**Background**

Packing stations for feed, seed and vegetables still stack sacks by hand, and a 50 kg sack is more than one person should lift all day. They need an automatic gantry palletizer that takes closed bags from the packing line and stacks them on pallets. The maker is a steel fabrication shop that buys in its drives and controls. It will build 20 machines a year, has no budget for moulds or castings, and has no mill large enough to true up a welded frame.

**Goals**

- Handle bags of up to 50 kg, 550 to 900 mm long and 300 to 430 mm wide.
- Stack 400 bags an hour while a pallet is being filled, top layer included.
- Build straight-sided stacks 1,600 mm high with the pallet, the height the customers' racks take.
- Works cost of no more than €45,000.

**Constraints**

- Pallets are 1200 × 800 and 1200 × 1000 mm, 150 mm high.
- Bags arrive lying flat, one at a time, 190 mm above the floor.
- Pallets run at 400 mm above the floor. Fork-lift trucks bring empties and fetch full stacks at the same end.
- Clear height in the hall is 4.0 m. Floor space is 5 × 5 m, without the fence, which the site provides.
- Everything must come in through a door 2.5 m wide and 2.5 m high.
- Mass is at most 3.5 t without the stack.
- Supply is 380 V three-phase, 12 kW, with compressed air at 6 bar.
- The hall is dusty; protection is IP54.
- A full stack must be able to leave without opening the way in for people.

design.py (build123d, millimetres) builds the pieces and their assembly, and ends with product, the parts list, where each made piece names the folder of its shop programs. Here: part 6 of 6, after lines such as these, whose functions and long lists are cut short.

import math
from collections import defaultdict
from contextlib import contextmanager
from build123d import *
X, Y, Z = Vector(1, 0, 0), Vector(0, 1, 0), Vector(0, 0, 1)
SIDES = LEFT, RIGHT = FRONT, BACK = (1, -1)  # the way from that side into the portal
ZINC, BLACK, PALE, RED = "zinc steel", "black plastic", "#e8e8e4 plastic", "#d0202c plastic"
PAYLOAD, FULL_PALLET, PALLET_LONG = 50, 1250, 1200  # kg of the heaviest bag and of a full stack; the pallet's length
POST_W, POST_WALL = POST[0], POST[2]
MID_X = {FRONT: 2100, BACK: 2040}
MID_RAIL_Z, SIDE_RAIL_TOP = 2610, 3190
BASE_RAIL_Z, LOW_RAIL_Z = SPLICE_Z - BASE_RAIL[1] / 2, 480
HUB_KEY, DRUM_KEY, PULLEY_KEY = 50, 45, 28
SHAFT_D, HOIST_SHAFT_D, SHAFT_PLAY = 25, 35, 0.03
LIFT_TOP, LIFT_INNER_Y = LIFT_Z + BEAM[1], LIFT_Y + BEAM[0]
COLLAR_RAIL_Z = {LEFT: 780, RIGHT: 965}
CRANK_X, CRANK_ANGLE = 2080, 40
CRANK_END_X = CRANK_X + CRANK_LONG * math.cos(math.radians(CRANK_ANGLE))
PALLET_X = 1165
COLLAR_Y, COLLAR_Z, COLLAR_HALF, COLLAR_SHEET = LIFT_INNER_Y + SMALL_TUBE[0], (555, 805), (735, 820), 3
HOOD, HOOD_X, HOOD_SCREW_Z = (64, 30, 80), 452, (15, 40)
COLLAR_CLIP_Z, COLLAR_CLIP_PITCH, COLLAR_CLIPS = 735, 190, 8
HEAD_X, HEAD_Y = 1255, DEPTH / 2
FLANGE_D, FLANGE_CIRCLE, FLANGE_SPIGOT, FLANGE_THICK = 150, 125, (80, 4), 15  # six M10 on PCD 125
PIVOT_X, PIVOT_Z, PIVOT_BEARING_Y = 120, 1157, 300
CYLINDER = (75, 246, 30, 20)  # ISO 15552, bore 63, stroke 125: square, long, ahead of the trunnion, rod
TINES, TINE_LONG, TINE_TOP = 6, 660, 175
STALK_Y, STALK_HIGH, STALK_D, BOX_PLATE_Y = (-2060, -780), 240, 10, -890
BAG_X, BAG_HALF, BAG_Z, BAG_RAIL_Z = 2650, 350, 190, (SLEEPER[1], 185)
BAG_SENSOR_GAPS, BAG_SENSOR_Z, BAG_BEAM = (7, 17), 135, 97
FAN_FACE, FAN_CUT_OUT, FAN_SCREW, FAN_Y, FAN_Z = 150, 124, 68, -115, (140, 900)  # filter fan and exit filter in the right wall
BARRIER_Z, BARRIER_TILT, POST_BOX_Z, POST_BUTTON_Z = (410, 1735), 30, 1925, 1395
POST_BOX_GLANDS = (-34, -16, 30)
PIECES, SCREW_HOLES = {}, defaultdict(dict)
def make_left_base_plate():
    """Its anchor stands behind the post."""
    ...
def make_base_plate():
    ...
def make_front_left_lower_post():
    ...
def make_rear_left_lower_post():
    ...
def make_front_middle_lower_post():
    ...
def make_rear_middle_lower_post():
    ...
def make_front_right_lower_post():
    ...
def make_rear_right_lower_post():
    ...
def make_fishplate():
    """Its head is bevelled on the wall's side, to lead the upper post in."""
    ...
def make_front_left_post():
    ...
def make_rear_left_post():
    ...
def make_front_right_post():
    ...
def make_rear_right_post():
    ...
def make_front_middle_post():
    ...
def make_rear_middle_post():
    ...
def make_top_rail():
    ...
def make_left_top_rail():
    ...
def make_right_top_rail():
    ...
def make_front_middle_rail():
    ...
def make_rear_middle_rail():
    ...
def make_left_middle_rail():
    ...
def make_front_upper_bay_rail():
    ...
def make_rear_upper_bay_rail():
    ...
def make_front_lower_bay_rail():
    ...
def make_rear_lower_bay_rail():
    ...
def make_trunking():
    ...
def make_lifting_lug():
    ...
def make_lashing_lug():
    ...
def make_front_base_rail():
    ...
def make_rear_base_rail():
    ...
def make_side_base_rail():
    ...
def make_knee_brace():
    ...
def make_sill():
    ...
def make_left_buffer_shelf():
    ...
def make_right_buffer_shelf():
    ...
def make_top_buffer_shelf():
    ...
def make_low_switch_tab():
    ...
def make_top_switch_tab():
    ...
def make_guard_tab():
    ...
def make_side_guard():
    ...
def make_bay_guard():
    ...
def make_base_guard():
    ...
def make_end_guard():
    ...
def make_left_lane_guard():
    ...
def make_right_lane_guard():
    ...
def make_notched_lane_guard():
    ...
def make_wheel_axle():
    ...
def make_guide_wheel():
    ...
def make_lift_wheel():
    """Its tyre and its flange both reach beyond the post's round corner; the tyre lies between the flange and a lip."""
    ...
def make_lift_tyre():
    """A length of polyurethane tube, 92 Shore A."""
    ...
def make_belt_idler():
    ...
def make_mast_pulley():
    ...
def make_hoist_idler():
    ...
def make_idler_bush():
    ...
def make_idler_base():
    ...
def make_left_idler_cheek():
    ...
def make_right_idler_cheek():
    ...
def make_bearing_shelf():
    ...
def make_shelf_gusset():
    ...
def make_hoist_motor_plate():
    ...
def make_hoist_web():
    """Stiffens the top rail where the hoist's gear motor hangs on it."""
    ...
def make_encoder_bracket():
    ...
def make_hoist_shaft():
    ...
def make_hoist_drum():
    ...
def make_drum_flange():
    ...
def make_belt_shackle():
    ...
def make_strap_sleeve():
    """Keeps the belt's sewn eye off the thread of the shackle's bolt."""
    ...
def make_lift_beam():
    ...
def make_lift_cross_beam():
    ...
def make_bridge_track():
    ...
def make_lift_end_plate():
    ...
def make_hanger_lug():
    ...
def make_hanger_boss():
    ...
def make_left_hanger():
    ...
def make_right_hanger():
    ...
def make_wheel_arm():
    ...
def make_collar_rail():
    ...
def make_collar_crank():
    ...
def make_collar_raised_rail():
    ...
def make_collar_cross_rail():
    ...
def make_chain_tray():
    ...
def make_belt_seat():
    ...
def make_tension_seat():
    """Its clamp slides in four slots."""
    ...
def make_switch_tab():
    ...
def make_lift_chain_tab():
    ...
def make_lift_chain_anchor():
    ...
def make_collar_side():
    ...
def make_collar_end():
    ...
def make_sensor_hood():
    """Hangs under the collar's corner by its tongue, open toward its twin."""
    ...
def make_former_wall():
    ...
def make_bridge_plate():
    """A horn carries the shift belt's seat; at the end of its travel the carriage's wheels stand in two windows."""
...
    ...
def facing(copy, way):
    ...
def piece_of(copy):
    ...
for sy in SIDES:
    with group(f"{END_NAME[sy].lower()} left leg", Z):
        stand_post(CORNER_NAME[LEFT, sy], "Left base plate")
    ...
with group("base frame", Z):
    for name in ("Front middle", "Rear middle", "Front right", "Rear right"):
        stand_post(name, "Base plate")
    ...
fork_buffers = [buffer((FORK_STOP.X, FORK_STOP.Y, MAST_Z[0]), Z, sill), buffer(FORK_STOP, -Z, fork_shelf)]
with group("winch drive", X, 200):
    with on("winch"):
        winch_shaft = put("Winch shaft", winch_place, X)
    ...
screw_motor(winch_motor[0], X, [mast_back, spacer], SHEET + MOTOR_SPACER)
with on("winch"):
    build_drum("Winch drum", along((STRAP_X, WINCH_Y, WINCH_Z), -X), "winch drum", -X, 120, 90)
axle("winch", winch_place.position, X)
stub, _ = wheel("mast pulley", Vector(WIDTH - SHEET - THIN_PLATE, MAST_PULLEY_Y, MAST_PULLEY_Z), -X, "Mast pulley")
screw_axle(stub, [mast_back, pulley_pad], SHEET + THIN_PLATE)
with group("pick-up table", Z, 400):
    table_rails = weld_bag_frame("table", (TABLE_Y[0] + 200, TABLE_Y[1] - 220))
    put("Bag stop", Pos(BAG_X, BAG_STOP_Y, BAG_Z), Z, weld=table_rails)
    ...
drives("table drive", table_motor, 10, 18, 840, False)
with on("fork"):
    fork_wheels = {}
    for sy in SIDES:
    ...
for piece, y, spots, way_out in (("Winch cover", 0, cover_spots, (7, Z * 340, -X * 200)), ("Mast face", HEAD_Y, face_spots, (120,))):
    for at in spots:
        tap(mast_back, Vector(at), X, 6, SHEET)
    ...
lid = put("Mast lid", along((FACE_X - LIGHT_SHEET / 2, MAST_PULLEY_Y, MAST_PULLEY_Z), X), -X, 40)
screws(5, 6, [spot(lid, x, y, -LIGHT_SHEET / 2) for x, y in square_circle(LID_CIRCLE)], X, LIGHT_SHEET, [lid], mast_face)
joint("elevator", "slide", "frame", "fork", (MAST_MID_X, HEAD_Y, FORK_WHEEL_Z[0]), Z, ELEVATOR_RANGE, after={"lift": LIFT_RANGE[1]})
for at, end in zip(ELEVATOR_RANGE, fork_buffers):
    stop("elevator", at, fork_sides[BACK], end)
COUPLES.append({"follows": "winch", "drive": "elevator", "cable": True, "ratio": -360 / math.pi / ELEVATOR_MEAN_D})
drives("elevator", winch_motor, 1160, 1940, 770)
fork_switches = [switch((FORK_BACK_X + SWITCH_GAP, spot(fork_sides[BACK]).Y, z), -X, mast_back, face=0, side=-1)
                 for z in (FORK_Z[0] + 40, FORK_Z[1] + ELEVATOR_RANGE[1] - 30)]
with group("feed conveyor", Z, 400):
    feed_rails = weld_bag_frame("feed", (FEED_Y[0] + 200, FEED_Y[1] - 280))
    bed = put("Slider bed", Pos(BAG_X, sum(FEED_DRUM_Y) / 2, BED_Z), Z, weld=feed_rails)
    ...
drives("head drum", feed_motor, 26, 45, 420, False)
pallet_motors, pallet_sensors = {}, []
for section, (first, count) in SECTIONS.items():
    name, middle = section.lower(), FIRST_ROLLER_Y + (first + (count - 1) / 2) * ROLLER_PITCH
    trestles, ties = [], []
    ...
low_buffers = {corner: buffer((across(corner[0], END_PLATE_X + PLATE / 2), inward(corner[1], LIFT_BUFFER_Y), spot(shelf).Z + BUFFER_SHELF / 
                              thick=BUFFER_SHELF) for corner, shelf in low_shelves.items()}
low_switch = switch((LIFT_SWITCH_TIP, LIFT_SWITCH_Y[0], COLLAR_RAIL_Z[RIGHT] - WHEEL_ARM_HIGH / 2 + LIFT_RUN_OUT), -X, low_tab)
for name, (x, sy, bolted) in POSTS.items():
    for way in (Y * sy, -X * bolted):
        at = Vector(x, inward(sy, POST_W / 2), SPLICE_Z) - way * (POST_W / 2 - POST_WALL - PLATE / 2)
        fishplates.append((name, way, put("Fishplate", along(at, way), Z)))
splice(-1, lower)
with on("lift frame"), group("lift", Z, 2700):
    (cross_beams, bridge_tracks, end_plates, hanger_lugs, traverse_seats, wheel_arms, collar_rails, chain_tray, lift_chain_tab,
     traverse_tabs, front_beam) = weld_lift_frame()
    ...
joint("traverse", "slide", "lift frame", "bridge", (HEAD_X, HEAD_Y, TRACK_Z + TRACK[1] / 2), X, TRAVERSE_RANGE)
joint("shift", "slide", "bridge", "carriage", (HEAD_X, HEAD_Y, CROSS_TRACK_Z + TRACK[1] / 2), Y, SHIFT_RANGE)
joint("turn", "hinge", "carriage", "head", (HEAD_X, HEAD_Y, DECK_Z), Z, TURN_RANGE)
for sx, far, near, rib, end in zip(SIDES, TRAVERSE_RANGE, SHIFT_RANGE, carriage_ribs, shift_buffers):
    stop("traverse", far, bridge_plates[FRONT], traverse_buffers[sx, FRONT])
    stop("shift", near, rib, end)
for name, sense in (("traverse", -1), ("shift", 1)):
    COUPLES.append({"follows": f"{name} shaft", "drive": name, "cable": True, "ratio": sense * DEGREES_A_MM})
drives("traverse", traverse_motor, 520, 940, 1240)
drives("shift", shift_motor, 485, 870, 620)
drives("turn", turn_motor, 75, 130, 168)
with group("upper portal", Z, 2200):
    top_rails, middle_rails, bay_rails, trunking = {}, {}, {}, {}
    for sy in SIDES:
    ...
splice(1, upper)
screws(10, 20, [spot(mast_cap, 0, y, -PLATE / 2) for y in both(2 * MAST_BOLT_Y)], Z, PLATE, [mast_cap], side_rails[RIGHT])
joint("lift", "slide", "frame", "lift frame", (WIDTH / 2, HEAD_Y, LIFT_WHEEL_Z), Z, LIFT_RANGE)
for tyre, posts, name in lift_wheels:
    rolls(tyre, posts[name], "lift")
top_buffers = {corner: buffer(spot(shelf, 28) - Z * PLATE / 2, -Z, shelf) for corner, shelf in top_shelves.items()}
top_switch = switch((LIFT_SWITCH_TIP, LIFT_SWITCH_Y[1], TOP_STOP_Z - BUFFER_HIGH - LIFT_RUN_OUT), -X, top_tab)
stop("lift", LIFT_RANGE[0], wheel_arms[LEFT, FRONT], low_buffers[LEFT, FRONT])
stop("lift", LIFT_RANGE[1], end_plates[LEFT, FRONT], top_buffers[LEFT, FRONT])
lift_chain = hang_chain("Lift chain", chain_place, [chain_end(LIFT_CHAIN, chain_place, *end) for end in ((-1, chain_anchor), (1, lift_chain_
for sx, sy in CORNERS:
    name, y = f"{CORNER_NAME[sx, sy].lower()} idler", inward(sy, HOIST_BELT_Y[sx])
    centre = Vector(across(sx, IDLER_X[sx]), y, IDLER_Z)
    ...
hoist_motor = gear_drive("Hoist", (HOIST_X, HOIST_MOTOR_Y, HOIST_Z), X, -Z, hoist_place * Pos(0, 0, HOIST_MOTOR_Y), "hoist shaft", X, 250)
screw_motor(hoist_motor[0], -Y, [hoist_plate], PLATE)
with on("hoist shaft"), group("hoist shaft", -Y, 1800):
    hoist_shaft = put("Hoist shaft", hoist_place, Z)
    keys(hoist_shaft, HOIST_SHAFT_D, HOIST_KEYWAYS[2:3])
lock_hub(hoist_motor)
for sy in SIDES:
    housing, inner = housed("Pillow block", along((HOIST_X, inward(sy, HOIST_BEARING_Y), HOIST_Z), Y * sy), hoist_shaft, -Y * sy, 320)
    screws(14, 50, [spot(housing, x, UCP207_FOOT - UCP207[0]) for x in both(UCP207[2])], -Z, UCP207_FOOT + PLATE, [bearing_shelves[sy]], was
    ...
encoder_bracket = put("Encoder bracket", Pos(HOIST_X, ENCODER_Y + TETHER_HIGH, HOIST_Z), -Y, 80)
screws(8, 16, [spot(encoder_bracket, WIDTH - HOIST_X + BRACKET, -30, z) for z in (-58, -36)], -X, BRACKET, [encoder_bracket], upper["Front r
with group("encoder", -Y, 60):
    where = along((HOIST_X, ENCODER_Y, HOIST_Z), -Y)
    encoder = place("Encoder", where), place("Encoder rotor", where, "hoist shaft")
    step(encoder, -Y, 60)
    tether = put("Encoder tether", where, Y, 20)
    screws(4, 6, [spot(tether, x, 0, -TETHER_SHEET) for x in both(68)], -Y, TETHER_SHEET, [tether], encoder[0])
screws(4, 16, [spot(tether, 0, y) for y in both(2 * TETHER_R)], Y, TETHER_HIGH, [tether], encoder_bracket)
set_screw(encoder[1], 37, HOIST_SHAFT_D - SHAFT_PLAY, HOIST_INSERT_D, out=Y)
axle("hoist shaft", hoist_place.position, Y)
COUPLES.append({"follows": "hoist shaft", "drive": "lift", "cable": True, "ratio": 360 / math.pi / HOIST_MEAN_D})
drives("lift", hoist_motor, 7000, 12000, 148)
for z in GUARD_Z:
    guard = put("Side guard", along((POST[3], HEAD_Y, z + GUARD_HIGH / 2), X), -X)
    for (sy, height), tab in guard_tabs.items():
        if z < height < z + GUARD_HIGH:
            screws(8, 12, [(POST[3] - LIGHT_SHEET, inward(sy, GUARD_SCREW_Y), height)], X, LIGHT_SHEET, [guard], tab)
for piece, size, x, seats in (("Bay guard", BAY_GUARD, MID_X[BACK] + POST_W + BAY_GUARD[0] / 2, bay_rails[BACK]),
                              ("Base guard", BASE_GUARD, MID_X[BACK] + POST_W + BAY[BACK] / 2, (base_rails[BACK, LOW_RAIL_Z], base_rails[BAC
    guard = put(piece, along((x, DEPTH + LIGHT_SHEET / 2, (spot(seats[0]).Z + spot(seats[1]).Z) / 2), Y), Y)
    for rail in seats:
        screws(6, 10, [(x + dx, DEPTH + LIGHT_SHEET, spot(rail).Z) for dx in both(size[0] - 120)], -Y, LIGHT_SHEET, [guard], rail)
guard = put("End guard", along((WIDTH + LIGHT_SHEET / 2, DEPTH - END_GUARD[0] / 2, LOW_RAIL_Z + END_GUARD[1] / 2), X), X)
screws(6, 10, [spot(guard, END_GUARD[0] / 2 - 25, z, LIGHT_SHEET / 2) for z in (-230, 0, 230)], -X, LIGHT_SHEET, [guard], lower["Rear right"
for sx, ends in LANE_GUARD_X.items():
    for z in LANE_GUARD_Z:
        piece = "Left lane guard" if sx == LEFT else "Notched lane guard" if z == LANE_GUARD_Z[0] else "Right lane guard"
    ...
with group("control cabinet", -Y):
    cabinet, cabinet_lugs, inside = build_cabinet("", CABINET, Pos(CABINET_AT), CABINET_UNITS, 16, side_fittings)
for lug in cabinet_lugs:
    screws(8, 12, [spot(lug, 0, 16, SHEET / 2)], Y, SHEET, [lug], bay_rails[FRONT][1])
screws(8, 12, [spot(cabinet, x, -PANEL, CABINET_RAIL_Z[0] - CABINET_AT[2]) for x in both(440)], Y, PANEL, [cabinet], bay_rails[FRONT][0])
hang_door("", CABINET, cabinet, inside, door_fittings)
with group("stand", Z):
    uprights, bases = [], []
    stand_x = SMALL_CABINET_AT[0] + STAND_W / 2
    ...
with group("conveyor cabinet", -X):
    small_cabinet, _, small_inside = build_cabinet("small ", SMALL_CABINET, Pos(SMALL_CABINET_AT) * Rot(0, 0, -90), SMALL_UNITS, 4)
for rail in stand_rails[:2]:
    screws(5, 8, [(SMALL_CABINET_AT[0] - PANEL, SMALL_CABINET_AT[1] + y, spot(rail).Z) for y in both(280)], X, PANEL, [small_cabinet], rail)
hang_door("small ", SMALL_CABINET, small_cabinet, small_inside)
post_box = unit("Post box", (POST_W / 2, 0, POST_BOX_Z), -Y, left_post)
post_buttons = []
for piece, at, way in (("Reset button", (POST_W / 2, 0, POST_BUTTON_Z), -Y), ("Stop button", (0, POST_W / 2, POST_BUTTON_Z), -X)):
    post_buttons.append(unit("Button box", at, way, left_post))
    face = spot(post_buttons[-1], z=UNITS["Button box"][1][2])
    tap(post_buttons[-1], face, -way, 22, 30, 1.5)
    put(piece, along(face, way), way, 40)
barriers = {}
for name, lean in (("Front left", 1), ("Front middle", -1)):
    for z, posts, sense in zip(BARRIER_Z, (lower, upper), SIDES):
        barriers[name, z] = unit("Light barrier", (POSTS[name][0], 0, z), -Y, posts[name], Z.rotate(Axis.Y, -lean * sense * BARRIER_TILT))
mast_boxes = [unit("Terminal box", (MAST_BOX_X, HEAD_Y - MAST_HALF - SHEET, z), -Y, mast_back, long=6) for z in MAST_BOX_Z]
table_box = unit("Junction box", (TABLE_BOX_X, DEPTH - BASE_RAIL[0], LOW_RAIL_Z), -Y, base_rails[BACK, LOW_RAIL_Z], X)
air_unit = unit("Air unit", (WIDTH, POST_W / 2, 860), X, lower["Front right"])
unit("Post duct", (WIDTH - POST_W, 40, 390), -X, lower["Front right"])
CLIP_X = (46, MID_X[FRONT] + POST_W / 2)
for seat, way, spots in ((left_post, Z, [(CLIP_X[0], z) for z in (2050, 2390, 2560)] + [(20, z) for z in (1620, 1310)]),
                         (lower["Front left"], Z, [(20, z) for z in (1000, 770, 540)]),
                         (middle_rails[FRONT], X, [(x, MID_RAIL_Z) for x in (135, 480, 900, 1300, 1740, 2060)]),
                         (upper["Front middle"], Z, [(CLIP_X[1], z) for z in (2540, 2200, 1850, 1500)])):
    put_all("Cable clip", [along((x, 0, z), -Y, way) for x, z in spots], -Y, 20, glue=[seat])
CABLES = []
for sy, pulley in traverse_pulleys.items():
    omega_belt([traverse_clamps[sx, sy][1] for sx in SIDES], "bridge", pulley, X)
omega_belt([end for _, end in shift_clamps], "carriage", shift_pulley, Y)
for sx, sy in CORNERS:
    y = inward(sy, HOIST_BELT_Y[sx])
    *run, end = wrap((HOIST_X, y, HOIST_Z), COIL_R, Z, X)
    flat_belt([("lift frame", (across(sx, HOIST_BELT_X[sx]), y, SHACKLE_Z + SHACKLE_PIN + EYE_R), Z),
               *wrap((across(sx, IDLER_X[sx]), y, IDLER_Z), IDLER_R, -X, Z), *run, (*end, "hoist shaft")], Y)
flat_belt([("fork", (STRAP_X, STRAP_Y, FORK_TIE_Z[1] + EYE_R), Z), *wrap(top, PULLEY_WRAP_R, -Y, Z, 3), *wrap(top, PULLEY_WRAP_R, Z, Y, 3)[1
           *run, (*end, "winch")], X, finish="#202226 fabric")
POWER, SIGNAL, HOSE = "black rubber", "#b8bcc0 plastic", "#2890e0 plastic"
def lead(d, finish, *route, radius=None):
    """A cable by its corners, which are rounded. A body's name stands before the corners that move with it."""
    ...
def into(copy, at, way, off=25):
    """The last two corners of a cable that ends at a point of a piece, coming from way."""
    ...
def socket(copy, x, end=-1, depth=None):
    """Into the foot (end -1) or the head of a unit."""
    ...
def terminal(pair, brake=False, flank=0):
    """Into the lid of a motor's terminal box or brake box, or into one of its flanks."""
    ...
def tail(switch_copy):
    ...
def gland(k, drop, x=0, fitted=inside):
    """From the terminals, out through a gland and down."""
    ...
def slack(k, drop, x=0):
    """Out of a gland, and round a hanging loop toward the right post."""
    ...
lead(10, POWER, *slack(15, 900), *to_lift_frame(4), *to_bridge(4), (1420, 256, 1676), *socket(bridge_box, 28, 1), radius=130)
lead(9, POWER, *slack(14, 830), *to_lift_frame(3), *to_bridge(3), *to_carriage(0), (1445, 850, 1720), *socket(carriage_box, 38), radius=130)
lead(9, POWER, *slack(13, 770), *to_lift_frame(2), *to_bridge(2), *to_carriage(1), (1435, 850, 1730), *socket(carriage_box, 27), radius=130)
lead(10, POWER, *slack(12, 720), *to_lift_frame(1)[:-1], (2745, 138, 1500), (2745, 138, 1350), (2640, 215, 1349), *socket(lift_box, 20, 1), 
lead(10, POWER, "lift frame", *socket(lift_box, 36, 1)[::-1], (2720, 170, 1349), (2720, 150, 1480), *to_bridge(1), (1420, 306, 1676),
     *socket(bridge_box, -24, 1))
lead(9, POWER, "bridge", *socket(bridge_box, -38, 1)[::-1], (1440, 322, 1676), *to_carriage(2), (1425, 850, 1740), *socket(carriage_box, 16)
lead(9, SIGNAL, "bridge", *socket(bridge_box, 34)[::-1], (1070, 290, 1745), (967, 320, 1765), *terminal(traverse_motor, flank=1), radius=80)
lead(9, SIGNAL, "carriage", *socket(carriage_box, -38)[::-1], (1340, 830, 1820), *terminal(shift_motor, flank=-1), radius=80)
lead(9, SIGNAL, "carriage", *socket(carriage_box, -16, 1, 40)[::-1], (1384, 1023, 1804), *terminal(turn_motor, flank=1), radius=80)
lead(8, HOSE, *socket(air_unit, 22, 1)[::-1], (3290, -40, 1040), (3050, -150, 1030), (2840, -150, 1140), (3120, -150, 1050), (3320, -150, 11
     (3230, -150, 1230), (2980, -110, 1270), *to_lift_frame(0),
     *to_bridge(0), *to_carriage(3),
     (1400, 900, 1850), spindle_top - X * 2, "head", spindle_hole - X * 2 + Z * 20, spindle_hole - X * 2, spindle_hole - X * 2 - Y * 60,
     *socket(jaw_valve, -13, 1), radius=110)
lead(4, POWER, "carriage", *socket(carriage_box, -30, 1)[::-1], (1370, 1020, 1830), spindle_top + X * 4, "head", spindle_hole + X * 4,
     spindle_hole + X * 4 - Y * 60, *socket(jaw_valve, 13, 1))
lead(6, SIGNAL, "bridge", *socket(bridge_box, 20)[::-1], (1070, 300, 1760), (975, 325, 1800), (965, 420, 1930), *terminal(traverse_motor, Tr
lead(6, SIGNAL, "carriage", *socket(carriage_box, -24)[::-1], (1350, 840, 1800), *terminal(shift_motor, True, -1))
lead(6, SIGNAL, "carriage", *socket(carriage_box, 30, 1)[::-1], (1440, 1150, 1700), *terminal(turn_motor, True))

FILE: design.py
for side, barrel in zip(SIDES, cylinders):
    up = Y * math.copysign(1, facing(barrel, Y).Z)
    ports = ((6, HOSE, CYLINDER[2] - 8, 0), (6, HOSE, CYLINDER[2] - CYLINDER[1] + 15, 0), (4, POWER, -90, 3))
    for k, (d, finish, z, sunk) in enumerate(ports):
        start, x = spot(jaw_valve, -side * 10, 30 - 30 * k, UNITS["Jaw valve"][1][2]), HEAD_X - side * (50 + 10 * k)
        lead(d, finish, "head", start, start + Z * (85 - 10 * k), (x, start.Y - side * 50, 1330), (x, HEAD_Y - side * 250, 1330),
             BODY[barrel], *into(barrel, up * (CYLINDER[0] / 2 - sunk) + Z * z, up, 20), radius=50)
for k, end_switch in enumerate(traverse_switches):
    x, y = 3058 + 6 * k, 1651 + 6 * k
    lead(5, POWER, "lift frame", *socket(lift_box, 8 * k - 40)[::-1], (2440, 290, 1371), (x, 290, 1371), (x, y, 1371),
         (spot(end_switch).X, y, 1371), *tail(end_switch))
for sy, (middle, corner, hooded), shift_switch in zip(SIDES, stack_sensors, shift_switches):
    y, wall_y, high, low = inward(sy, LIFT_INNER_Y - 4), inward(sy, COLLAR_Y - 8.5), COLLAR_CLIP_Z + 3, COLLAR_CLIP_Z - 3
    over = [(3060, 240, 1371), (3060, y, 1371)] if sy == BACK else [(3060, y, 1371)]
    lead(6, POWER, "lift frame", *socket(lift_box, -28 + 8 * sy, 1)[::-1], *over, (3100, y, 1340), (3100, y, COLLAR_RAIL_Z[RIGHT]),
         (CRANK_END_X, y, COLLAR_RAIL_Z[RIGHT]), (CRANK_X, y, COLLAR_RAIL_Z[LEFT]), (1960, y, COLLAR_RAIL_Z[LEFT] - 12), (1920, y, high),
         (1870, wall_y, high), (PALLET_X + 48, wall_y, high), *into(middle, (28 * sy, 0, 18), X * sy, 20))
    lead(5, POWER, "lift frame", *into(middle, (28 * sy, -20, 18), X * sy, 32)[::-1], (PALLET_X + 60, wall_y, low), (1890, wall_y, low),
         *into(corner, (12 * sy, 0, 7), X * sy, 23))
    lead(5, POWER, "lift frame", *into(middle, (-28 * sy, -20, 18), -X * sy, 32)[::-1], (PALLET_X - 60, wall_y, COLLAR_CLIP_Z), (HOOD_X, wall_y, COLLAR_CLIP_Z),
         (HOOD_X, wall_y, 460), *into(hooded, (8, -16, 10), -Y, 39))
    tip = spot(shift_switch)
    lead(5, POWER, "bridge", *socket(bridge_box, -20 - 8 * sy)[::-1], (1090, 356, 1670), (945, 356, 1670 - 3 * sy), (945, 356, 1467),
         (945, tip.Y, 1467), *tail(shift_switch))

# Up the right post to the hoist
for k, (d, end) in enumerate(((12, [(3264, 600, 3060), *terminal(hoist_motor)]), (6, [(3264, 620, 3040), *terminal(hoist_motor, True)]),
                              (6, into(encoder[0], (0, -42, 15), -Y)), (5, [(3264, 250, 3024), (3264, *tuple(spot(top_switch))[1:]), *tail(top_switch)]))):
    y = 80 - 15 * k
    lead(d, POWER, *slack(7 + (k > 0), 880 + 25 * k, 4.5 * (k - 2) * (k > 0)), (3130, -10, 1125 - 8 * k), (3245, -10, 1125 - 8 * k),
         (3264, -10, 1125 - 8 * k), (3264, y, 1190),
         (3264, y, 3000), (3264, y, 3060 - 12 * k), *end, radius=110)
lead(5, POWER, *slack(6, 1000, -4), (3130, -10, 1092), (3270, -10, 1092), *socket(air_unit, -22, 1), radius=110)
lead(5, POWER, *slack(6, 960, 4), (3130, -10, 1084), (3280, -20, 1084), (3280, 120, 1060), (3258, *tuple(spot(low_switch))[1:]), *tail(low_switch), radius=110)

# Down the right post to the elevator and the table
BEAM_Z = BAG_SENSOR_Z + BAG_BEAM
for k, (n, d, end) in enumerate(((3, 10, [(3135, 1400, 5), (3135, 1480, 135), (3290, 1480, 135), (3460, 1300, 250), *terminal(winch_motor)]),
                                 (4, 6, [(3122, 1420, 3), (3122, 1510, 130), (3290, 1510, 130), (3450, 1420, 260), *terminal(winch_motor, True)]),
                                 (2, 9, [(3109, 1090, 5), (2130, 1090, 5), (2130, 960, 120), *terminal(table_motor, flank=1)]),
                                 (4, 5, [(3096, BAG_SENSOR_Y[0], 3), (3060, BAG_SENSOR_Y[0], BEAM_Z), *into(bag_sensors[1], (0, BAG_BEAM, 14), Z)]),
                                 (5, 5, [(3083, 450, 3), (3130, 500, 120), (3240, 690, 130), (3240, 700, 620), *socket(mast_boxes[0], -15)]),
                                 (5, 5, [(3070, 1690, 3), (2760, 1814, 3), (2760, 1814, LOW_RAIL_Z), *socket(table_box, 20, 1)]))):
    x, y = 3134 - 13 * (k % 2), 30 + 10 * (k // 2)
    lead(d, POWER, *slack(n, 1040 + 14 * k, 4 * (-1) ** (k + (k == 3)) * (d < 9))[:-1], (3040, -30, 1120), (x, y - 20, 1060), (x, y, 900),
         (x, y, 220), (x, y, 120),
         (3135 - 13 * k, 160, d / 2), (3135 - 13 * k, 420, d / 2), *end, radius=80)
for end_switch, box in zip(fork_switches, mast_boxes):
    (x, _, z), under = tail(end_switch)[0], spot(box).Z - 140
    lead(5, POWER, *tail(end_switch)[::-1], (x, 730, z), (3270, 701, under), (3230, 701, under), *socket(box, 15))
lead(5, POWER, *socket(mast_boxes[1], -15)[::-1], (3200, 701, 2660), (3260, 712, 2560), (3260, 712, 980), (3200, 701, 880), *socket(mast_boxes[0], -15, 1))
far_y = spot(bag_sensors[2]).Y
lead(5, POWER, *into(bag_sensors[2], (0, BAG_BEAM, 14), Z)[::-1], (2180, far_y, BEAM_Z), (2180, far_y, 3), (2180, 1700, 3), (2500, 1814, 3),
     (2500, 1814, LOW_RAIL_Z), *socket(table_box, 0))
lead(5, POWER, *into(bag_sensors[3], (-22, BAG_BEAM, 7), -X, 20)[::-1], (3050, far_y - 42, 200), (3050, far_y - 42, 3), (3063, far_y - 20, 3),
     (3063, 1680, 3), (2740, 1806, 3),
     (2740, 1806, LOW_RAIL_Z), *socket(table_box, -20, 1))

# Down the middle post to the feed belt, and along the floor to the conveyor's cabinet
middle_x = MID_X[FRONT] + POST_W

lead(9, POWER, *gland(1, 1060, -3), (middle_x + 30, -40, 1100), (middle_x + 8, -12, 900), (middle_x + 8, -12, 160), (2150, -120, 110), (2150, -250, 170),
     *terminal(feed_motor, flank=1), radius=90)
lead(5, POWER, *gland(1, 1040, 5), (middle_x + 40, -30, 1080), (middle_x + 8, 20, 900), (middle_x + 8, 20, 60), (2230, 140, 3),
     (2230, BAG_SENSOR_Y[0], 3), (2230, BAG_SENSOR_Y[0], BEAM_Z), *into(bag_sensors[0], (0, BAG_BEAM, 14), Z))


def from_stand(k):
    """A loop of slack on the stand, and the floor as far as the conveyor."""
    dx, z = 13 * k, 6 + 9 * (k % 2)
    return [*gland(k, 330 + 40 * k, fitted=small_inside), (-340, -480, 260 + 30 * k), (-330 - dx, -580, 640), (-400 + dx, -590, 700), (-350 + dx, -590, 330),
            (-340 + dx, -440, 200), (-290 + dx, -330, z),
            (-40, -70 - dx, z), (160, -50 - dx, z), (350, -330 - dx, z), (580, -700 - dx, z)]


lead(12, SIGNAL, *gland(0, 1090), (middle_x + 40, -50, 1120), (middle_x + 9, 45, 1000), (middle_x + 9, 45, 100), (2230, -40, 7), (1900, -150, 7),
     (900, -730, 7), *from_stand(0)[::-1], radius=160)
lead(9, POWER, *gland(11, 1110), (middle_x + 50, -50, 1090), (middle_x + 9, 62, 980), (middle_x + 9, 62, 110), (2250, -45, 5), (1900, -170, 5),
     (900, -750, 5), (700, -800, 5), *socket(conveyor_box, -38), radius=160)
lead(10, SIGNAL, *from_stand(1), (900, -760, 5), (1590, -700, 5), (1640, 1600, 5), *terminal(pallet_motors["Stacking"]), radius=160)
lead(10, SIGNAL, *from_stand(2), (900, -820, 5), (1600, -880, 5), (1980, -900, 5), (2000, -1850, 5), *terminal(pallet_motors["Discharge"]), radius=160)
lead(9, SIGNAL, *from_stand(3)[:-1], (560, -840, 5), *socket(conveyor_box, -24), radius=160)
for k, sensor in enumerate(pallet_sensors):
    x, y, _ = spot(sensor)
    under_rail = [(x - 10, BOX_PLATE_Y + 70, 130), (x + 2, BOX_PLATE_Y + 100, 262), (x - 14, y + 40, 290)] if k else [
        (x + 10, BOX_PLATE_Y - 40, 110), (x + 115, BOX_PLATE_Y - 50, 130), (x + 115, BOX_PLATE_Y - 70, 292), (x + 115, y + 40, 292), (x + 70, y + 10, 262),
        (x - 14, y + 10, 262)]
    lead(5, POWER, *socket(conveyor_box, 20 + 14 * k)[::-1], *under_rail, (x - 22, y + 25, 400), (x - 30, y + 10, 510), *into(sensor, (0, 11, 12), Y, 20))
for k, sensor in enumerate(gap_sensors):
    x, y, _ = spot(sensor)
    lead(5, POWER, *tail(sensor)[::-1], (x, y, 3), (x - 20 - 8 * k, y - 60, 3), (x - 20 - 8 * k, -700, 3), (700, -860 - 8 * k, 3),
         *socket(conveyor_box, 8 * k - 14, -1, 14))


def post_gland(k):
    return into(post_box, (POST_BOX_GLANDS[k], -UNITS["Post box"][1][1] / 2, UNITS["Post box"][1][2] / 2), -Y, 45)[::-1]


# The safety circuit: over the portal's middle rail to the box on the left post
clip_y = -8.5
lead(12, POWER, *gland(9, 1130), (2300, -60, 1130), (CLIP_X[1], clip_y, 1400), (CLIP_X[1], clip_y, 1600), (CLIP_X[1] + 48, clip_y, 1690),
     (CLIP_X[1] + 48, clip_y, 1780),
     (CLIP_X[1], clip_y, 1825), (CLIP_X[1], clip_y, MID_RAIL_Z), (CLIP_X[0], clip_y, MID_RAIL_Z), (CLIP_X[0], clip_y, 2030), *socket(post_box, -20, 1))
for k, (z, barrier) in enumerate((z, barriers["Front middle", z]) for z in BARRIER_Z):
    lead(5, POWER, *gland(10, 1150 + 20 * k, 8 * k - 4), (2260, -50, 1150 + 20 * k), (2192, -18, 1100 + 240 * k), (2192 - 70 * k, -22, z + 100 - 220 * k),
         *socket(barrier, 15, SIDES[k]))
lead(6, POWER, *post_gland(0), (-4, -12, 1790), (-4, -12, 1680), (20, clip_y, 1640), (20, clip_y, 1480), (4, clip_y, 1440), (4, clip_y, 1350),
     (20, clip_y, 1325), (20, clip_y - 2, 520),
     *socket(barriers["Front left", BARRIER_Z[0]], -15, 1))
lead(6, POWER, *post_gland(2), *socket(barriers["Front left", BARRIER_Z[1]], 15, 1))
lead(6, POWER, *post_gland(1), (6, -22, 1790), (6, -22, 1680), (34, -20, 1600), *socket(post_buttons[0], -20, 1))
lead(6, POWER, *socket(post_buttons[0], -20)[::-1], (-26, -20, 1320), *socket(post_buttons[1], 20))

# Mains and air come in along the floor
plug_end = into(inside["Mains plug"][0], (0, 0, 122), Z, 70)
lead(15, "#3a342c rubber", *plug_end[::-1], (2400, -200, 1130), (2900, -200, 1090), (3090, -140, 1040), (3150, -140, 8), (3120, -1400, 8), (1900, -1440, 8),
     (1500, -1480, 8), (1380, -1750, 8),
     (1250, -1900, 8), (700, -2080, 8), radius=260)
lead(10, HOSE, *socket(air_unit, 22)[::-1], (3290, -30, 600), (3330, -100, 5), (3100, -1450, 5), (1900, -1380, 5), (1010, -650, 5), (990, -1000, 5),
     (860, -1450, 5), (790, -1720, 5), (450, -1900, 5), radius=260)


def panel_wire(a, xa, b, xb, d=4, finish=POWER):
    """From the foot of a unit to the head of one below it, in front of what lies between."""
    start, end = socket(a, xa, -1, 62), socket(b, xb, 1, 62)
    front = facing(a, Z) * (95 if (start[0] - end[0]).Z > 100 else 0)
    lead(d, finish, *start[::-1], *([start[0] + front, end[0] + front] if front.length else []), *end)


def row_wire(a, xa, b, xb, end=1, d=4, finish=POWER):
    lead(d, finish, *socket(a, xa, end, 30)[::-1], *socket(b, xb, end, 30))


# Inside the cabinets
(main_breaker,), (breaker,), (supply,), (safety,), (controller,), (relays,), (strip,) = (
    inside[name] for name in ("Main breaker", "Breaker", "Power supply", "Safety relay", "Controller", "Brake relays", "Terminal strip"))
isolator, inlet, contactors, inverters = inside["Isolator"][0], inside["Mains inlet"][0], inside["Contactor"], inside["Small inverter"] + inside["Inverter"]
lead(12, POWER, *into(inlet, (0, 0, 0), -Z, 90)[::-1], *into(isolator, (0, 0, -55), -Z, 40))
lead(12, POWER, *into(isolator, (0, 17.5, -40), Y, 60)[::-1], (2350, -185, 1600), (2350, -185, 2240), *socket(main_breaker, -10, 1, 50))
row_wire(main_breaker, 15, breaker, -15, -1)
row_wire(main_breaker, -10, contactors[0], -10, -1, 8)
row_wire(contactors[0], 10, contactors[1], -10, 1, 8)
row_wire(breaker, 15, supply, -20)
start = socket(breaker, -15, 1, 60)
lead(4, POWER, *start[::-1], start[0] - Y * 110, (2365, -192, 1660), *into(inside["Mains lamp"][0], (0, 0, -30), -Z, 30))
row_wire(supply, 20, safety, 0, -1, finish=RED)
for k, contactor in enumerate(contactors):  # a channel for each coil
    start = socket(safety, 10 - 20 * k, 1, 75)
    lead(4, RED, *start[::-1], (spot(contactor).X, start[0].Y, start[0].Z), *socket(contactor, 0, 1, 75))
panel_wire(supply, -20, controller, 110, finish=RED)
row_wire(controller, 120, relays, -40, finish=RED)
for block_of_four, x in zip(inside["Breakers"], (0, -80)):
    panel_wire(contactors[1], 10, block_of_four, x, 8)
branches = [(block_of_four, 54 * (k - 1.5)) for block_of_four in inside["Breakers"] for k in range(4)]
for k, (branch, inverter) in enumerate(zip(branches, inverters)):
    panel_wire(*branch, inverter, -28, 6)
    panel_wire(inverter, 24, controller, 30 * k - 110, finish=SIGNAL)
    end = into(strip, (0, 56 * (k - 3), UNITS["Terminal strip"][1][2]), Z, 60)
    lead(8, POWER, *socket(inverter, -20, -1, 108)[::-1], *end)
start = socket(*branches[-1], -1, 62)
lead(8, POWER, *start[::-1], start[0] - Y * 100, *into(strip, (0, 196, UNITS["Terminal strip"][1][2]), Z, 114))
for resistor, inverter in zip(inside["Braking resistor"], inverters[-3:]):
    panel_wire(resistor, 20, inverter, 25)
panel_wire(safety, 16, inverters[4], 10, finish=RED)  # safe torque off, which runs on from inverter to inverter
for one, other in zip(inverters, inverters[1:]):
    row_wire(one, 12, other, -12, finish=RED)
for k, (one, x) in enumerate(((controller, -60), (relays, 30), (safety, 0))):
    start = socket(one, x, -1, 60)
    lead(8, SIGNAL, *start[::-1], start[0] - Y * 100, *into(strip, (0, 112 * k - 84, UNITS["Terminal strip"][1][2]), Z, 110))
for k, (piece, back, one) in enumerate((("Start button", 30, controller), ("Touch panel", 38, controller), ("Stop button", 30, safety))):
    start = socket(one, 20 + 20 * k if one == controller else 0, -1, 78)
    lead(5, SIGNAL, *start[::-1], start[0] - Y * 90, (2900, -195, 1620 - 12 * k), "cabinet door", (2880, -200, 1540 - 12 * k),
         *into(inside[piece][0], (0, 0, -back), -Z, 20))
lead(4, RED, *socket(relays, 50, -1, 60)[::-1], *into(inside["Filter fan"][0], (0, FAN_CUT_OUT / 2 - 0.5, -40), Y, 40))
(small_strip,), (coupler,), deep = small_inside["Short terminal strip"], small_inside["Bus coupler"], UNITS["Short terminal strip"][1][2]
for k, (branch, inverter) in enumerate(zip(small_inside["Breaker"], small_inside["Small inverter"])):
    start = socket(branch, 0, 1, 50)
    lead(6, POWER, *start[::-1], start[0] - X * 110, *into(small_strip, (0, 20 * k - 80, deep), Z, 112))
    panel_wire(branch, 10, inverter, -20, 6)
    panel_wire(coupler, 20 * k - 10, inverter, 24, finish=SIGNAL)
    lead(8, POWER, *socket(inverter, -20, -1, 108)[::-1], *into(small_strip, (0, 60 * k - 20, deep), Z, 60))
start = socket(coupler, 0, 1, 50)
lead(6, SIGNAL, *start[::-1], start[0] - X * 110, *into(small_strip, (0, 80, deep), Z, 112))


def copies(piece, shape):
    return [where * shape for where in PLACES[piece]]


if __name__ == "__main__":
    assembly = Compound(children=[
        *copies("Left base plate", make_left_base_plate()),  # Left base plate
        *copies("Base plate", make_base_plate()),  # Base plate
        *copies("Front left lower post", make_front_left_lower_post()),  # Front left lower post
        *copies("Rear left lower post", make_rear_left_lower_post()),  # Rear left lower post
        *copies("Front middle lower post", make_front_middle_lower_post()),  # Front middle lower post
        *copies("Rear middle lower post", make_rear_middle_lower_post()),  # Rear middle lower post
        *copies("Front right lower post", make_front_right_lower_post()),  # Front right lower post
        *copies("Rear right lower post", make_rear_right_lower_post()),  # Rear right lower post
        *copies("Fishplate", make_fishplate()),  # Fishplate
        *copies("Front left post", make_front_left_post()),  # Front left post
        *copies("Rear left post", make_rear_left_post()),  # Rear left post
        *copies("Front right post", make_front_right_post()),  # Front right post
        *copies("Rear right post", make_rear_right_post()),  # Rear right post
        *copies("Front middle post", make_front_middle_post()),  # Front middle post
        *copies("Rear middle post", make_rear_middle_post()),  # Rear middle post
        *copies("Top rail", make_top_rail()),  # Top rail
        *copies("Left top rail", make_left_top_rail()),  # Left top rail
        *copies("Right top rail", make_right_top_rail()),  # Right top rail
        *copies("Front middle rail", make_front_middle_rail()),  # Front middle rail
        *copies("Rear middle rail", make_rear_middle_rail()),  # Rear middle rail
        *copies("Left middle rail", make_left_middle_rail()),  # Left middle rail
        *copies("Front upper bay rail", make_front_upper_bay_rail()),  # Front upper bay rail
        *copies("Rear upper bay rail", make_rear_upper_bay_rail()),  # Rear upper bay rail
        *copies("Front lower bay rail", make_front_lower_bay_rail()),  # Front lower bay rail
        *copies("Rear lower bay rail", make_rear_lower_bay_rail()),  # Rear lower bay rail
        *copies("Trunking", make_trunking()),  # Trunking
        *copies("Lifting lug", make_lifting_lug()),  # Lifting lug
        *copies("Lashing lug", make_lashing_lug()),  # Lashing lug
        *copies("Front base rail", make_front_base_rail()),  # Front base rail
        *copies("Rear base rail", make_rear_base_rail()),  # Rear base rail
        *copies("Side base rail", make_side_base_rail()),  # Side base rail
        *copies("Knee brace", make_knee_brace()),  # Knee brace
        *copies("Sill", make_sill()),  # Sill
        *copies("Left buffer shelf", make_left_buffer_shelf()),  # Left buffer shelf
        *copies("Right buffer shelf", make_right_buffer_shelf()),  # Right buffer shelf
        *copies("Top buffer shelf", make_top_buffer_shelf()),  # Top buffer shelf
        *copies("Low switch tab", make_low_switch_tab()),  # Low switch tab
        *copies("Top switch tab", make_top_switch_tab()),  # Top switch tab
        *copies("Guard tab", make_guard_tab()),  # Guard tab
        *copies("Side guard", make_side_guard()),  # Side guard
        *copies("Left lane guard", make_left_lane_guard()),  # Left lane guard
        *copies("Right lane guard", make_right_lane_guard()),  # Right lane guard
        *copies("Notched lane guard", make_notched_lane_guard()),  # Notched lane guard
        *copies("Bay guard", make_bay_guard()),  # Bay guard
        *copies("Base guard", make_base_guard()),  # Base guard
        *copies("End guard", make_end_guard()),  # End guard
        *copies("Wheel axle", make_wheel_axle()),  # Wheel axle
        *copies("Guide wheel", make_guide_wheel()),  # Guide wheel
        *copies("Lift wheel", make_lift_wheel()),  # Lift wheel
        *copies("Lift tyre", make_lift_tyre()),  # Lift tyre
        *copies("Belt idler", make_belt_idler()),  # Belt idler
        *copies("Mast pulley", make_mast_pulley()),  # Mast pulley
        *copies("Hoist idler", make_hoist_idler()),  # Hoist idler
        *copies("Idler bush", make_idler_bush()),  # Idler bush
        *copies("Idler base", make_idler_base()),  # Idler base
        *copies("Left idler cheek", make_left_idler_cheek()),  # Left idler cheek
        *copies("Right idler cheek", make_right_idler_cheek()),  # Right idler cheek
        *copies("Bearing shelf", make_bearing_shelf()),  # Bearing shelf
        *copies("Shelf gusset", make_shelf_gusset()),  # Shelf gusset
        *copies("Hoist motor plate", make_hoist_motor_plate()),  # Hoist motor plate
        *copies("Hoist web", make_hoist_web()),  # Hoist web
        *copies("Encoder bracket", make_encoder_bracket()),  # Encoder bracket
        *copies("Hoist shaft", make_hoist_shaft()),  # Hoist shaft
        *copies("Hoist drum", make_hoist_drum()),  # Hoist drum
        *copies("Drum flange", make_drum_flange()),  # Drum flange
        *copies("Belt shackle", make_belt_shackle()),  # Belt shackle
        *copies("Strap sleeve", make_strap_sleeve()),  # Strap sleeve
        *copies("Lift beam", make_lift_beam()),  # Lift beam
        *copies("Lift cross beam", make_lift_cross_beam()),  # Lift cross beam
        *copies("Bridge track", make_bridge_track()),  # Bridge track
        *copies("Lift end plate", make_lift_end_plate()),  # Lift end plate
        *copies("Hanger lug", make_hanger_lug()),  # Hanger lug
        *copies("Hanger boss", make_hanger_boss()),  # Hanger boss
        *copies("Left hanger", make_left_hanger()),  # Left hanger
        *copies("Right hanger", make_right_hanger()),  # Right hanger
        *copies("Wheel arm", make_wheel_arm()),  # Wheel arm
        *copies("Collar rail", make_collar_rail()),  # Collar rail
        *copies("Collar crank", make_collar_crank()),  # Collar crank
        *copies("Collar raised rail", make_collar_raised_rail()),  # Collar raised rail
        *copies("Collar cross rail", make_collar_cross_rail()),  # Collar cross rail
        *copies("Chain tray", make_chain_tray()),  # Chain tray
        *copies("Belt seat", make_belt_seat()),  # Belt seat
        *copies("Tension seat", make_tension_seat()),  # Tension seat
        *copies("Switch tab", make_switch_tab()),  # Switch tab
        *copies("Lift chain tab", make_lift_chain_tab()),  # Lift chain tab
        *copies("Lift chain anchor", make_lift_chain_anchor()),  # Lift chain anchor
        *copies("Collar side", make_collar_side()),  # Collar side
        *copies("Collar end", make_collar_end()),  # Collar end
        *copies("Sensor hood", make_sensor_hood()),  # Sensor hood
        *copies("Former wall", make_former_wall()),  # Former wall
        *copies("Bridge plate", make_bridge_plate()),  # Bridge plate
        *copies("Left cross track", make_left_cross_track()),  # Left cross track
        *copies("Right cross track", make_right_cross_track()),  # Right cross track
        *copies("Front bridge cover", make_front_bridge_cover()),  # Front bridge cover
        *copies("Rear bridge cover", make_rear_bridge_cover()),  # Rear bridge cover
        *copies("Tow plate", make_tow_plate()),  # Tow plate
        *copies("Traverse motor plate", make_traverse_motor_plate()),  # Traverse motor plate
        *copies("Traverse shaft", make_traverse_shaft()),  # Traverse shaft
        *copies("Carriage", make_carriage()),  # Carriage
        *copies("Carriage rib", make_carriage_rib()),  # Carriage rib
        *copies("Shift motor plate", make_shift_motor_plate()),  # Shift motor plate
        *copies("Omega plate", make_omega_plate()),  # Omega plate
        *copies("Shift shaft", make_shift_shaft()),  # Shift shaft
        *copies("Shift tow arm", make_shift_tow_arm()),  # Shift tow arm
        *copies("Spindle housing", make_spindle_housing()),  # Spindle housing
        *copies("Seal sleeve", make_seal_sleeve()),  # Seal sleeve
        *copies("Spindle", make_spindle()),  # Spindle
        *copies("Spindle flange", make_spindle_flange()),  # Spindle flange
        *copies("Riser", make_riser()),  # Riser
        *copies("Turn motor plate", make_turn_motor_plate()),  # Turn motor plate
        *copies("Head flange", make_head_flange()),  # Head flange
        *copies("Head column", make_head_column()),  # Head column
        *copies("Head plate", make_head_plate()),  # Head plate
        *copies("Head rib", make_head_rib()),  # Head rib
        *copies("Trunnion cheek", make_trunnion_cheek()),  # Trunnion cheek
        *copies("Trunnion bracket", make_trunnion_bracket()),  # Trunnion bracket
        *copies("Jaw shaft", make_jaw_shaft()),  # Jaw shaft
        *copies("Jaw arm", make_jaw_arm()),  # Jaw arm
        *copies("Jaw spine", make_jaw_spine()),  # Jaw spine
        *copies("Finger", make_finger()),  # Finger
        *copies("Jaw lever", make_jaw_lever()),  # Jaw lever
        *copies("Lever hub", make_lever_hub()),  # Lever hub
        *copies("Clevis pin", make_clevis_pin()),  # Clevis pin
        *copies("Mast track", make_mast_track()),  # Mast track
        *copies("Mast back", make_mast_back()),  # Mast back
        *copies("Mast cap", make_mast_cap()),  # Mast cap
        *copies("Mast face", make_mast_face()),  # Mast face
        *copies("Winch cover", make_winch_cover()),  # Winch cover
        *copies("Mast lid", make_mast_lid()),  # Mast lid
        *copies("Pulley pad", make_pulley_pad()),  # Pulley pad
        *copies("Fork buffer shelf", make_fork_buffer_shelf()),  # Fork buffer shelf
        *copies("Gearbox spacer", make_gearbox_spacer()),  # Gearbox spacer
        *copies("Winch shaft", make_winch_shaft()),  # Winch shaft
        *copies("Winch drum", make_winch_drum()),  # Winch drum
        *copies("Fork side", make_fork_side()),  # Fork side
        *copies("Fork tie", make_fork_tie()),  # Fork tie
        *copies("Fork upright", make_fork_upright()),  # Fork upright
        *copies("Fork foot", make_fork_foot()),  # Fork foot
        *copies("Fork beam", make_fork_beam()),  # Fork beam
        *copies("Tine", make_tine()),  # Tine
        *copies("Strap eye", make_strap_eye()),  # Strap eye
        *copies("Left discharge rail", make_left_discharge_rail()),  # Left discharge rail
        *copies("Right discharge rail", make_right_discharge_rail()),  # Right discharge rail
        *copies("Left stacking rail", make_left_stacking_rail()),  # Left stacking rail
        *copies("Right stacking rail", make_right_stacking_rail()),  # Right stacking rail
        *copies("Discharge guard", make_discharge_guard()),  # Discharge guard
        *copies("Stacking guard", make_stacking_guard()),  # Stacking guard
        *copies("Guard end", make_guard_end()),  # Guard end
        *copies("Drive guard", make_drive_guard()),  # Drive guard
        *copies("Conveyor leg", make_conveyor_leg()),  # Conveyor leg
        *copies("Leg head", make_leg_head()),  # Leg head
        *copies("Leg tie", make_leg_tie()),  # Leg tie
        *copies("Leg slide", make_leg_slide()),  # Leg slide
        *copies("Leg clamp bar", make_leg_clamp_bar()),  # Leg clamp bar
        *copies("Foot plate", make_foot_plate()),  # Foot plate
        *copies("Pallet motor plate", make_pallet_motor_plate()),  # Pallet motor plate
        *copies("Drive tie", make_drive_tie()),  # Drive tie
        *copies("Sensor bar", make_sensor_bar()),  # Sensor bar
        *copies("Pallet shaft", make_pallet_shaft()),  # Pallet shaft
        *copies("Stalk foot", make_stalk_foot()),  # Stalk foot
        *copies("Sensor stalk", make_sensor_stalk()),  # Sensor stalk
        *copies("Box plate", make_box_plate()),  # Box plate
        *copies("Left table rail", make_left_table_rail()),  # Left table rail
        *copies("Right table rail", make_right_table_rail()),  # Right table rail
        *copies("Sleeper", make_sleeper()),  # Sleeper
        *copies("Bag stop", make_bag_stop()),  # Bag stop
        *copies("Table spacer", make_table_spacer()),  # Table spacer
        *copies("Table belt cover", make_table_belt_cover()),  # Table belt cover
        *copies("Table shaft", make_table_shaft()),  # Table shaft
        *copies("Left feed rail", make_left_feed_rail()),  # Left feed rail
        *copies("Right feed rail", make_right_feed_rail()),  # Right feed rail
        *copies("Jack lug", make_jack_lug()),  # Jack lug
        *copies("Slider bed", make_slider_bed()),  # Slider bed
        *copies("Feed drum", make_feed_drum()),  # Feed drum
        *copies("Feed drum disc", make_feed_drum_disc()),  # Feed drum disc
        *copies("Head drum shaft", make_head_drum_shaft()),  # Head drum shaft
        *copies("Tail drum shaft", make_tail_drum_shaft()),  # Tail drum shaft
        *copies("Bag guide", make_bag_guide()),  # Bag guide
        *copies("Guide arm", make_guide_arm()),  # Guide arm
        *copies("Guide sleeve", make_guide_sleeve()),  # Guide sleeve
        *copies("Guide post", make_guide_post()),  # Guide post
        *copies("Guide foot", make_guide_foot()),  # Guide foot
        *copies("Cabinet shell", make_cabinet_shell()),  # Cabinet shell
        *copies("Cabinet roof", make_cabinet_roof()),  # Cabinet roof
        *copies("Cabinet floor", make_cabinet_floor()),  # Cabinet floor
        *copies("Cabinet lug", make_cabinet_lug()),  # Cabinet lug
        *copies("Cabinet door", make_cabinet_door()),  # Cabinet door
        *copies("Back plate", make_back_plate()),  # Back plate
        *copies("Plate boss", make_plate_boss()),  # Plate boss
        *copies("Small cabinet shell", make_small_cabinet_shell()),  # Small cabinet shell
        *copies("Small cabinet roof", make_small_cabinet_roof()),  # Small cabinet roof
        *copies("Small cabinet floor", make_small_cabinet_floor()),  # Small cabinet floor
        *copies("Small cabinet door", make_small_cabinet_door()),  # Small cabinet door
        *copies("Small back plate", make_small_back_plate()),  # Small back plate
        *copies("Stand base", make_stand_base()),  # Stand base
        *copies("Stand upright", make_stand_upright()),  # Stand upright
        *copies("Stand arm", make_stand_arm()),  # Stand arm
        *copies("Stand prop", make_stand_prop()),  # Stand prop
        *copies("Stand rail", make_stand_rail()),  # Stand rail
        *copies("E clip", make_e_clip()),  # E clip
        *copies("Circlip", make_circlip()),  # Circlip
        *copies("Bearing inner", make_bearing_inner()),  # Bearing inner
        *copies("Bearing outer", make_bearing_outer()),  # Bearing outer
        *copies("Taper cone", make_taper_cone()),  # Taper cone
        *copies("Taper cup", make_taper_cup()),  # Taper cup
        *copies("Lock nut", make_lock_nut()),  # Lock nut
        *copies("Shaft seal", make_shaft_seal()),  # Shaft seal
        *copies("Grease nipple", make_grease_nipple()),  # Grease nipple
        *copies("Pillow block", make_pillow_block()),  # Pillow block
        *copies("Pillow block ring", make_pillow_block_ring()),  # Pillow block ring
        *copies("Jaw bearing", make_jaw_bearing()),  # Jaw bearing
        *copies("Jaw bearing ring", make_jaw_bearing_ring()),  # Jaw bearing ring
        *copies("Flange bearing", make_flange_bearing()),  # Flange bearing
        *copies("Flange bearing ring", make_flange_bearing_ring()),  # Flange bearing ring
        *copies("Buffer", make_buffer()),  # Buffer
        *copies("Small buffer", make_small_buffer()),  # Small buffer
        *copies("Hexagon spacer", make_hexagon_spacer()),  # Hexagon spacer
        *copies("Levelling foot", make_levelling_foot()),  # Levelling foot
        *copies("Clamp lever", make_clamp_lever()),  # Clamp lever
        *copies("Hoist motor", make_motor("Hoist")),  # Hoist motor

        *copies("Hoist motor hub", make_motor_hub("Hoist")),  # Hoist motor hub
        *copies("Traverse motor", make_motor("Traverse")),  # Traverse motor
        *copies("Traverse motor hub", make_motor_hub("Traverse")),  # Traverse motor hub
        *copies("Shift motor", make_motor("Shift")),  # Shift motor
        *copies("Shift motor hub", make_motor_hub("Shift")),  # Shift motor hub
        *copies("Turn motor", make_motor("Turn")),  # Turn motor
        *copies("Turn motor hub", make_motor_hub("Turn")),  # Turn motor hub
        *copies("Elevator motor", make_motor("Elevator")),  # Elevator motor
        *copies("Elevator motor hub", make_motor_hub("Elevator")),  # Elevator motor hub
        *copies("Pallet motor", make_motor("Pallet")),  # Pallet motor
        *copies("Pallet motor hub", make_motor_hub("Pallet")),  # Pallet motor hub
        *copies("Table motor", make_motor("Table")),  # Table motor
        *copies("Table motor hub", make_motor_hub("Table")),  # Table motor hub
        *copies("Feed motor", make_motor("Feed")),  # Feed motor
        *copies("Feed motor hub", make_motor_hub("Feed")),  # Feed motor hub
        *copies("Encoder", make_encoder()),  # Encoder
        *copies("Encoder rotor", make_encoder_rotor()),  # Encoder rotor
        *copies("Encoder tether", make_encoder_tether()),  # Encoder tether
        *copies("Timing pulley", make_timing_pulley()),  # Timing pulley
        *copies("Belt end", make_belt_end()),  # Belt end
        *copies("Belt clamp", make_belt_clamp()),  # Belt clamp
        *copies("Webbing coil", make_webbing_coil()),  # Webbing coil
        *copies("Traverse chain", make_traverse_chain()),  # Traverse chain
        *copies("Shift chain", make_shift_chain()),  # Shift chain
        *copies("Lift chain", make_lift_chain()),  # Lift chain
        *copies("Chain bracket", make_chain_bracket()),  # Chain bracket
        *copies("Small chain bracket", make_small_chain_bracket()),  # Small chain bracket
        *copies("Cylinder barrel", make_cylinder_barrel()),  # Cylinder barrel
        *copies("Cylinder rod", make_cylinder_rod()),  # Cylinder rod
        *copies("Pallet roller", make_pallet_roller()),  # Pallet roller
        *copies("Pallet roller axle", make_pallet_roller_axle()),  # Pallet roller axle
        *copies("Sprocket", make_sprocket()),  # Sprocket
        *copies("Roller chain", make_roller_chain()),  # Roller chain
        *copies("Drive chain", make_drive_chain()),  # Drive chain
        *copies("Table roller", make_table_roller()),  # Table roller
        *copies("Table roller axle", make_table_roller_axle()),  # Table roller axle
        *copies("Table pulley", make_table_pulley()),  # Table pulley
        *copies("Table belt", make_table_belt()),  # Table belt
        *copies("Table drive belt", make_table_drive_belt()),  # Table drive belt
        *copies("Feed belt", make_feed_belt()),  # Feed belt
        *copies("Main breaker", make_unit("Main breaker")),  # Main breaker
        *copies("Breaker", make_unit("Breaker")),  # Breaker
        *copies("Breakers", make_unit("Breakers")),  # Breakers
        *copies("Contactor", make_unit("Contactor")),  # Contactor
        *copies("Power supply", make_unit("Power supply")),  # Power supply
        *copies("Safety relay", make_unit("Safety relay")),  # Safety relay
        *copies("Braking resistor", make_unit("Braking resistor")),  # Braking resistor
        *copies("Inverter", make_unit("Inverter")),  # Inverter
        *copies("Small inverter", make_unit("Small inverter")),  # Small inverter
        *copies("Controller", make_unit("Controller")),  # Controller
        *copies("Brake relays", make_unit("Brake relays")),  # Brake relays
        *copies("Terminal strip", make_unit("Terminal strip")),  # Terminal strip
        *copies("Short terminal strip", make_unit("Short terminal strip")),  # Short terminal strip
        *copies("Bus coupler", make_unit("Bus coupler")),  # Bus coupler
        *copies("Wire duct", make_unit("Wire duct")),  # Wire duct
        *copies("Post duct", make_unit("Post duct")),  # Post duct
        *copies("Junction box", make_unit("Junction box")),  # Junction box
        *copies("Post box", make_unit("Post box")),  # Post box
        *copies("Terminal box", make_unit("Terminal box")),  # Terminal box
        *copies("Button box", make_unit("Button box")),  # Button box
        *copies("Light barrier", make_unit("Light barrier")),  # Light barrier
        *copies("Stack sensor", make_unit("Stack sensor")),  # Stack sensor
        *copies("Pallet edge sensor", make_unit("Pallet edge sensor")),  # Pallet edge sensor
        *copies("Air unit", make_unit("Air unit")),  # Air unit
        *copies("Jaw valve", make_unit("Jaw valve")),  # Jaw valve
        *copies("Proximity switch", make_proximity_switch()),  # Proximity switch
        *copies("Switch nut", make_switch_nut()),  # Switch nut
        *copies("Gap sensor", make_gap_sensor()),  # Gap sensor
        *copies("Pallet sensor", make_pallet_sensor()),  # Pallet sensor
        *copies("Bag sensor", make_bag_sensor()),  # Bag sensor
        *copies("Stop button", make_stop_button()),  # Stop button
        *copies("Reset button", make_reset_button()),  # Reset button
        *copies("Mains lamp", make_mains_lamp()),  # Mains lamp
        *copies("Start button", make_start_button()),  # Start button
        *copies("Button nut", make_button_nut()),  # Button nut
        *copies("Touch panel", make_touch_panel()),  # Touch panel
        *copies("Isolator", make_isolator()),  # Isolator
        *copies("Mains inlet", make_mains_inlet()),  # Mains inlet
        *copies("Mains plug", make_mains_plug()),  # Mains plug
        *copies("Gland", make_gland()),  # Gland
        *copies("Cable clip", make_cable_clip()),  # Cable clip
        *copies("Door lock", make_door_lock()),  # Door lock
        *copies("Lock spindle", make_lock_spindle()),  # Lock spindle
        *copies("Lock cam", make_lock_cam()),  # Lock cam
        *copies("Hinge leaf", make_hinge_leaf()),  # Hinge leaf
        *copies("Hinge flap", make_hinge_flap()),  # Hinge flap
        *copies("Door gasket", make_door_gasket()),  # Door gasket
        *copies("Small door gasket", make_small_door_gasket()),  # Small door gasket
        *copies("Filter fan", make_filter_fan()),  # Filter fan
        *copies("Exit filter", make_exit_filter()),  # Exit filter
        *copies("Key 8x7x50", make_key(SHAFT_D, HUB_KEY)),  # Key 8x7x50
        *copies("Set screw M6x8", make_set_screw(6, 8)),  # Set screw M6x8
        *copies("Bolt M8x35", make_bolt(8, 35)),  # Bolt M8x35
        *copies("Cap screw M6x60", make_cap_screw(6, 60)),  # Cap screw M6x60
        *copies("Cap screw M6x55", make_cap_screw(6, 55)),  # Cap screw M6x55
        *copies("Nut M6", make_nut(6)),  # Nut M6
        *copies("Set screw M8x16", make_set_screw(8, 16)),  # Set screw M8x16
        *copies("Bolt M8x20", make_bolt(8, 20)),  # Bolt M8x20
        *copies("Key 8x7x28", make_key(SHAFT_D, PULLEY_KEY)),  # Key 8x7x28
        *copies("Bolt M8x16", make_bolt(8, 16)),  # Bolt M8x16
        *copies("Set screw M6x10", make_set_screw(6, 10)),  # Set screw M6x10
        *copies("Cap screw M4x6", make_cap_screw(4, 6)),  # Cap screw M4x6
        *copies("Cap screw M4x8", make_cap_screw(4, 8)),  # Cap screw M4x8
        *copies("Bolt M10x25", make_bolt(10, 25)),  # Bolt M10x25
        *copies("Bolt M14x35", make_bolt(14, 35)),  # Bolt M14x35
        *copies("Nut M14", make_nut(14)),  # Nut M14
        *copies("Set screw M6x6", make_set_screw(6, 6)),  # Set screw M6x6
        *copies("Bolt M8x40", make_bolt(8, 40)),  # Bolt M8x40
        *copies("Nut M8", make_nut(8)),  # Nut M8
        *copies("Bolt M8x12", make_bolt(8, 12)),  # Bolt M8x12
        *copies("Bolt M10x20", make_bolt(10, 20)),  # Bolt M10x20
        *copies("Bolt M8x25", make_bolt(8, 25)),  # Bolt M8x25
        *copies("Nut M10", make_nut(10)),  # Nut M10
        *copies("Bolt M8x80", make_bolt(8, 80)),  # Bolt M8x80
        *copies("Cap screw M5x10", make_cap_screw(5, 10)),  # Cap screw M5x10
        *copies("Cap screw M6x8", make_cap_screw(6, 8)),  # Cap screw M6x8
        *copies("Bolt M8x45", make_bolt(8, 45)),  # Bolt M8x45
        *copies("Washer M8", make_washer(8)),  # Washer M8
        *copies("Cap screw M5x8", make_cap_screw(5, 8)),  # Cap screw M5x8
        *copies("Bolt M14x25", make_bolt(14, 25)),  # Bolt M14x25
        *copies("Cap screw M5x6", make_cap_screw(5, 6)),  # Cap screw M5x6
        *copies("Set screw M8x12", make_set_screw(8, 12)),  # Set screw M8x12
        *copies("Set screw M6x16", make_set_screw(6, 16)),  # Set screw M6x16
        *copies("Bolt M10x30", make_bolt(10, 30)),  # Bolt M10x30
        *copies("Bolt M8x50", make_bolt(8, 50)),  # Bolt M8x50
        *copies("Bolt M12x80", make_bolt(12, 80)),  # Bolt M12x80
        *copies("Nut M12", make_nut(12)),  # Nut M12
        *copies("Bolt M10x70", make_bolt(10, 70)),  # Bolt M10x70
        *copies("Bolt M12x120", make_bolt(12, 120)),  # Bolt M12x120
        *copies("Bolt M10x80", make_bolt(10, 80)),  # Bolt M10x80
        *copies("Bolt M10x120", make_bolt(10, 120)),  # Bolt M10x120
        *copies("Key 10x8x50", make_key(HOIST_SHAFT_D, HUB_KEY)),  # Key 10x8x50
        *copies("Washer M14", make_washer(14)),  # Washer M14
        *copies("Bolt M14x50", make_bolt(14, 50)),  # Bolt M14x50
        *copies("Set screw M8x8", make_set_screw(8, 8)),  # Set screw M8x8
        *copies("Key 10x8x45", make_key(HOIST_SHAFT_D, DRUM_KEY)),  # Key 10x8x45
        *copies("Cap screw M4x16", make_cap_screw(4, 16)),  # Cap screw M4x16
        *copies("Cap screw M6x10", make_cap_screw(6, 10)),  # Cap screw M6x10
    ])

    PICK = BAG_X - HEAD_X
    UNDER_STACK = [copy for copy in WHERE if piece_of(copy) == "Pallet roller" and abs(spot(copy).Y - HEAD_Y) < PALLET_LONG / 2]

    product = {
        "name": "PAL-10 automatic gantry bag palletizer",
        "yearly": 20,
        "pieces": PIECES,
        "bodies": {body: [copy for copy in BODY if BODY[copy] == body] for body in dict.fromkeys(BODY.values())},
        "joins": JOINS,
        "joints": JOINTS,
        "stops": STOPS,
        "loops": LOOPS,
        "couples": COUPLES,
        "drives": DRIVEN,
        "slings": SLINGS,
        "tools": [{"on": head_plate, "at": [HEAD_X, HEAD_Y, PIVOT_Z - 170], "payload_kg": PAYLOAD},
                  {"on": fork_beam, "at": [BAG_X, HEAD_Y, TINE_TOP], "payload_kg": PAYLOAD}],
        "carries": [{"on": UNDER_STACK, "newtons": round(9.81 * FULL_PALLET)}],
        "cables": CABLES,
        "order": ORDER[0],
        "stands": False,
        "mounted": ANCHORED,
        "show": [
            {"move": {"head drum": 400, "table drive": 720, "traverse": PICK}, "seconds": 1.4},
            {"move": {"elevator": 750}, "seconds": 0.9},
            {"move": {"left jaw": 90, "right jaw": 90}, "seconds": 0.5},
            {"move": {"elevator": 0}, "seconds": 0.7},
            {"move": {"traverse": PALLET_X - HEAD_X, "shift": 400, "turn": 90}, "seconds": 1.4},
            {"move": {"left jaw": 0, "right jaw": 0}, "seconds": 0.5},
            {"move": {"lift": 900, "turn": 0, "shift": 0, "stacking drive": 540, "discharge drive": 540}, "seconds": 2},
        ],
        "spec": {"grams": 3000000, "volts": 380, "watts": 12000, "ip": 54, "mates": [[spindle_flange, f"PCD {FLANGE_CIRCLE}"]]},
    }
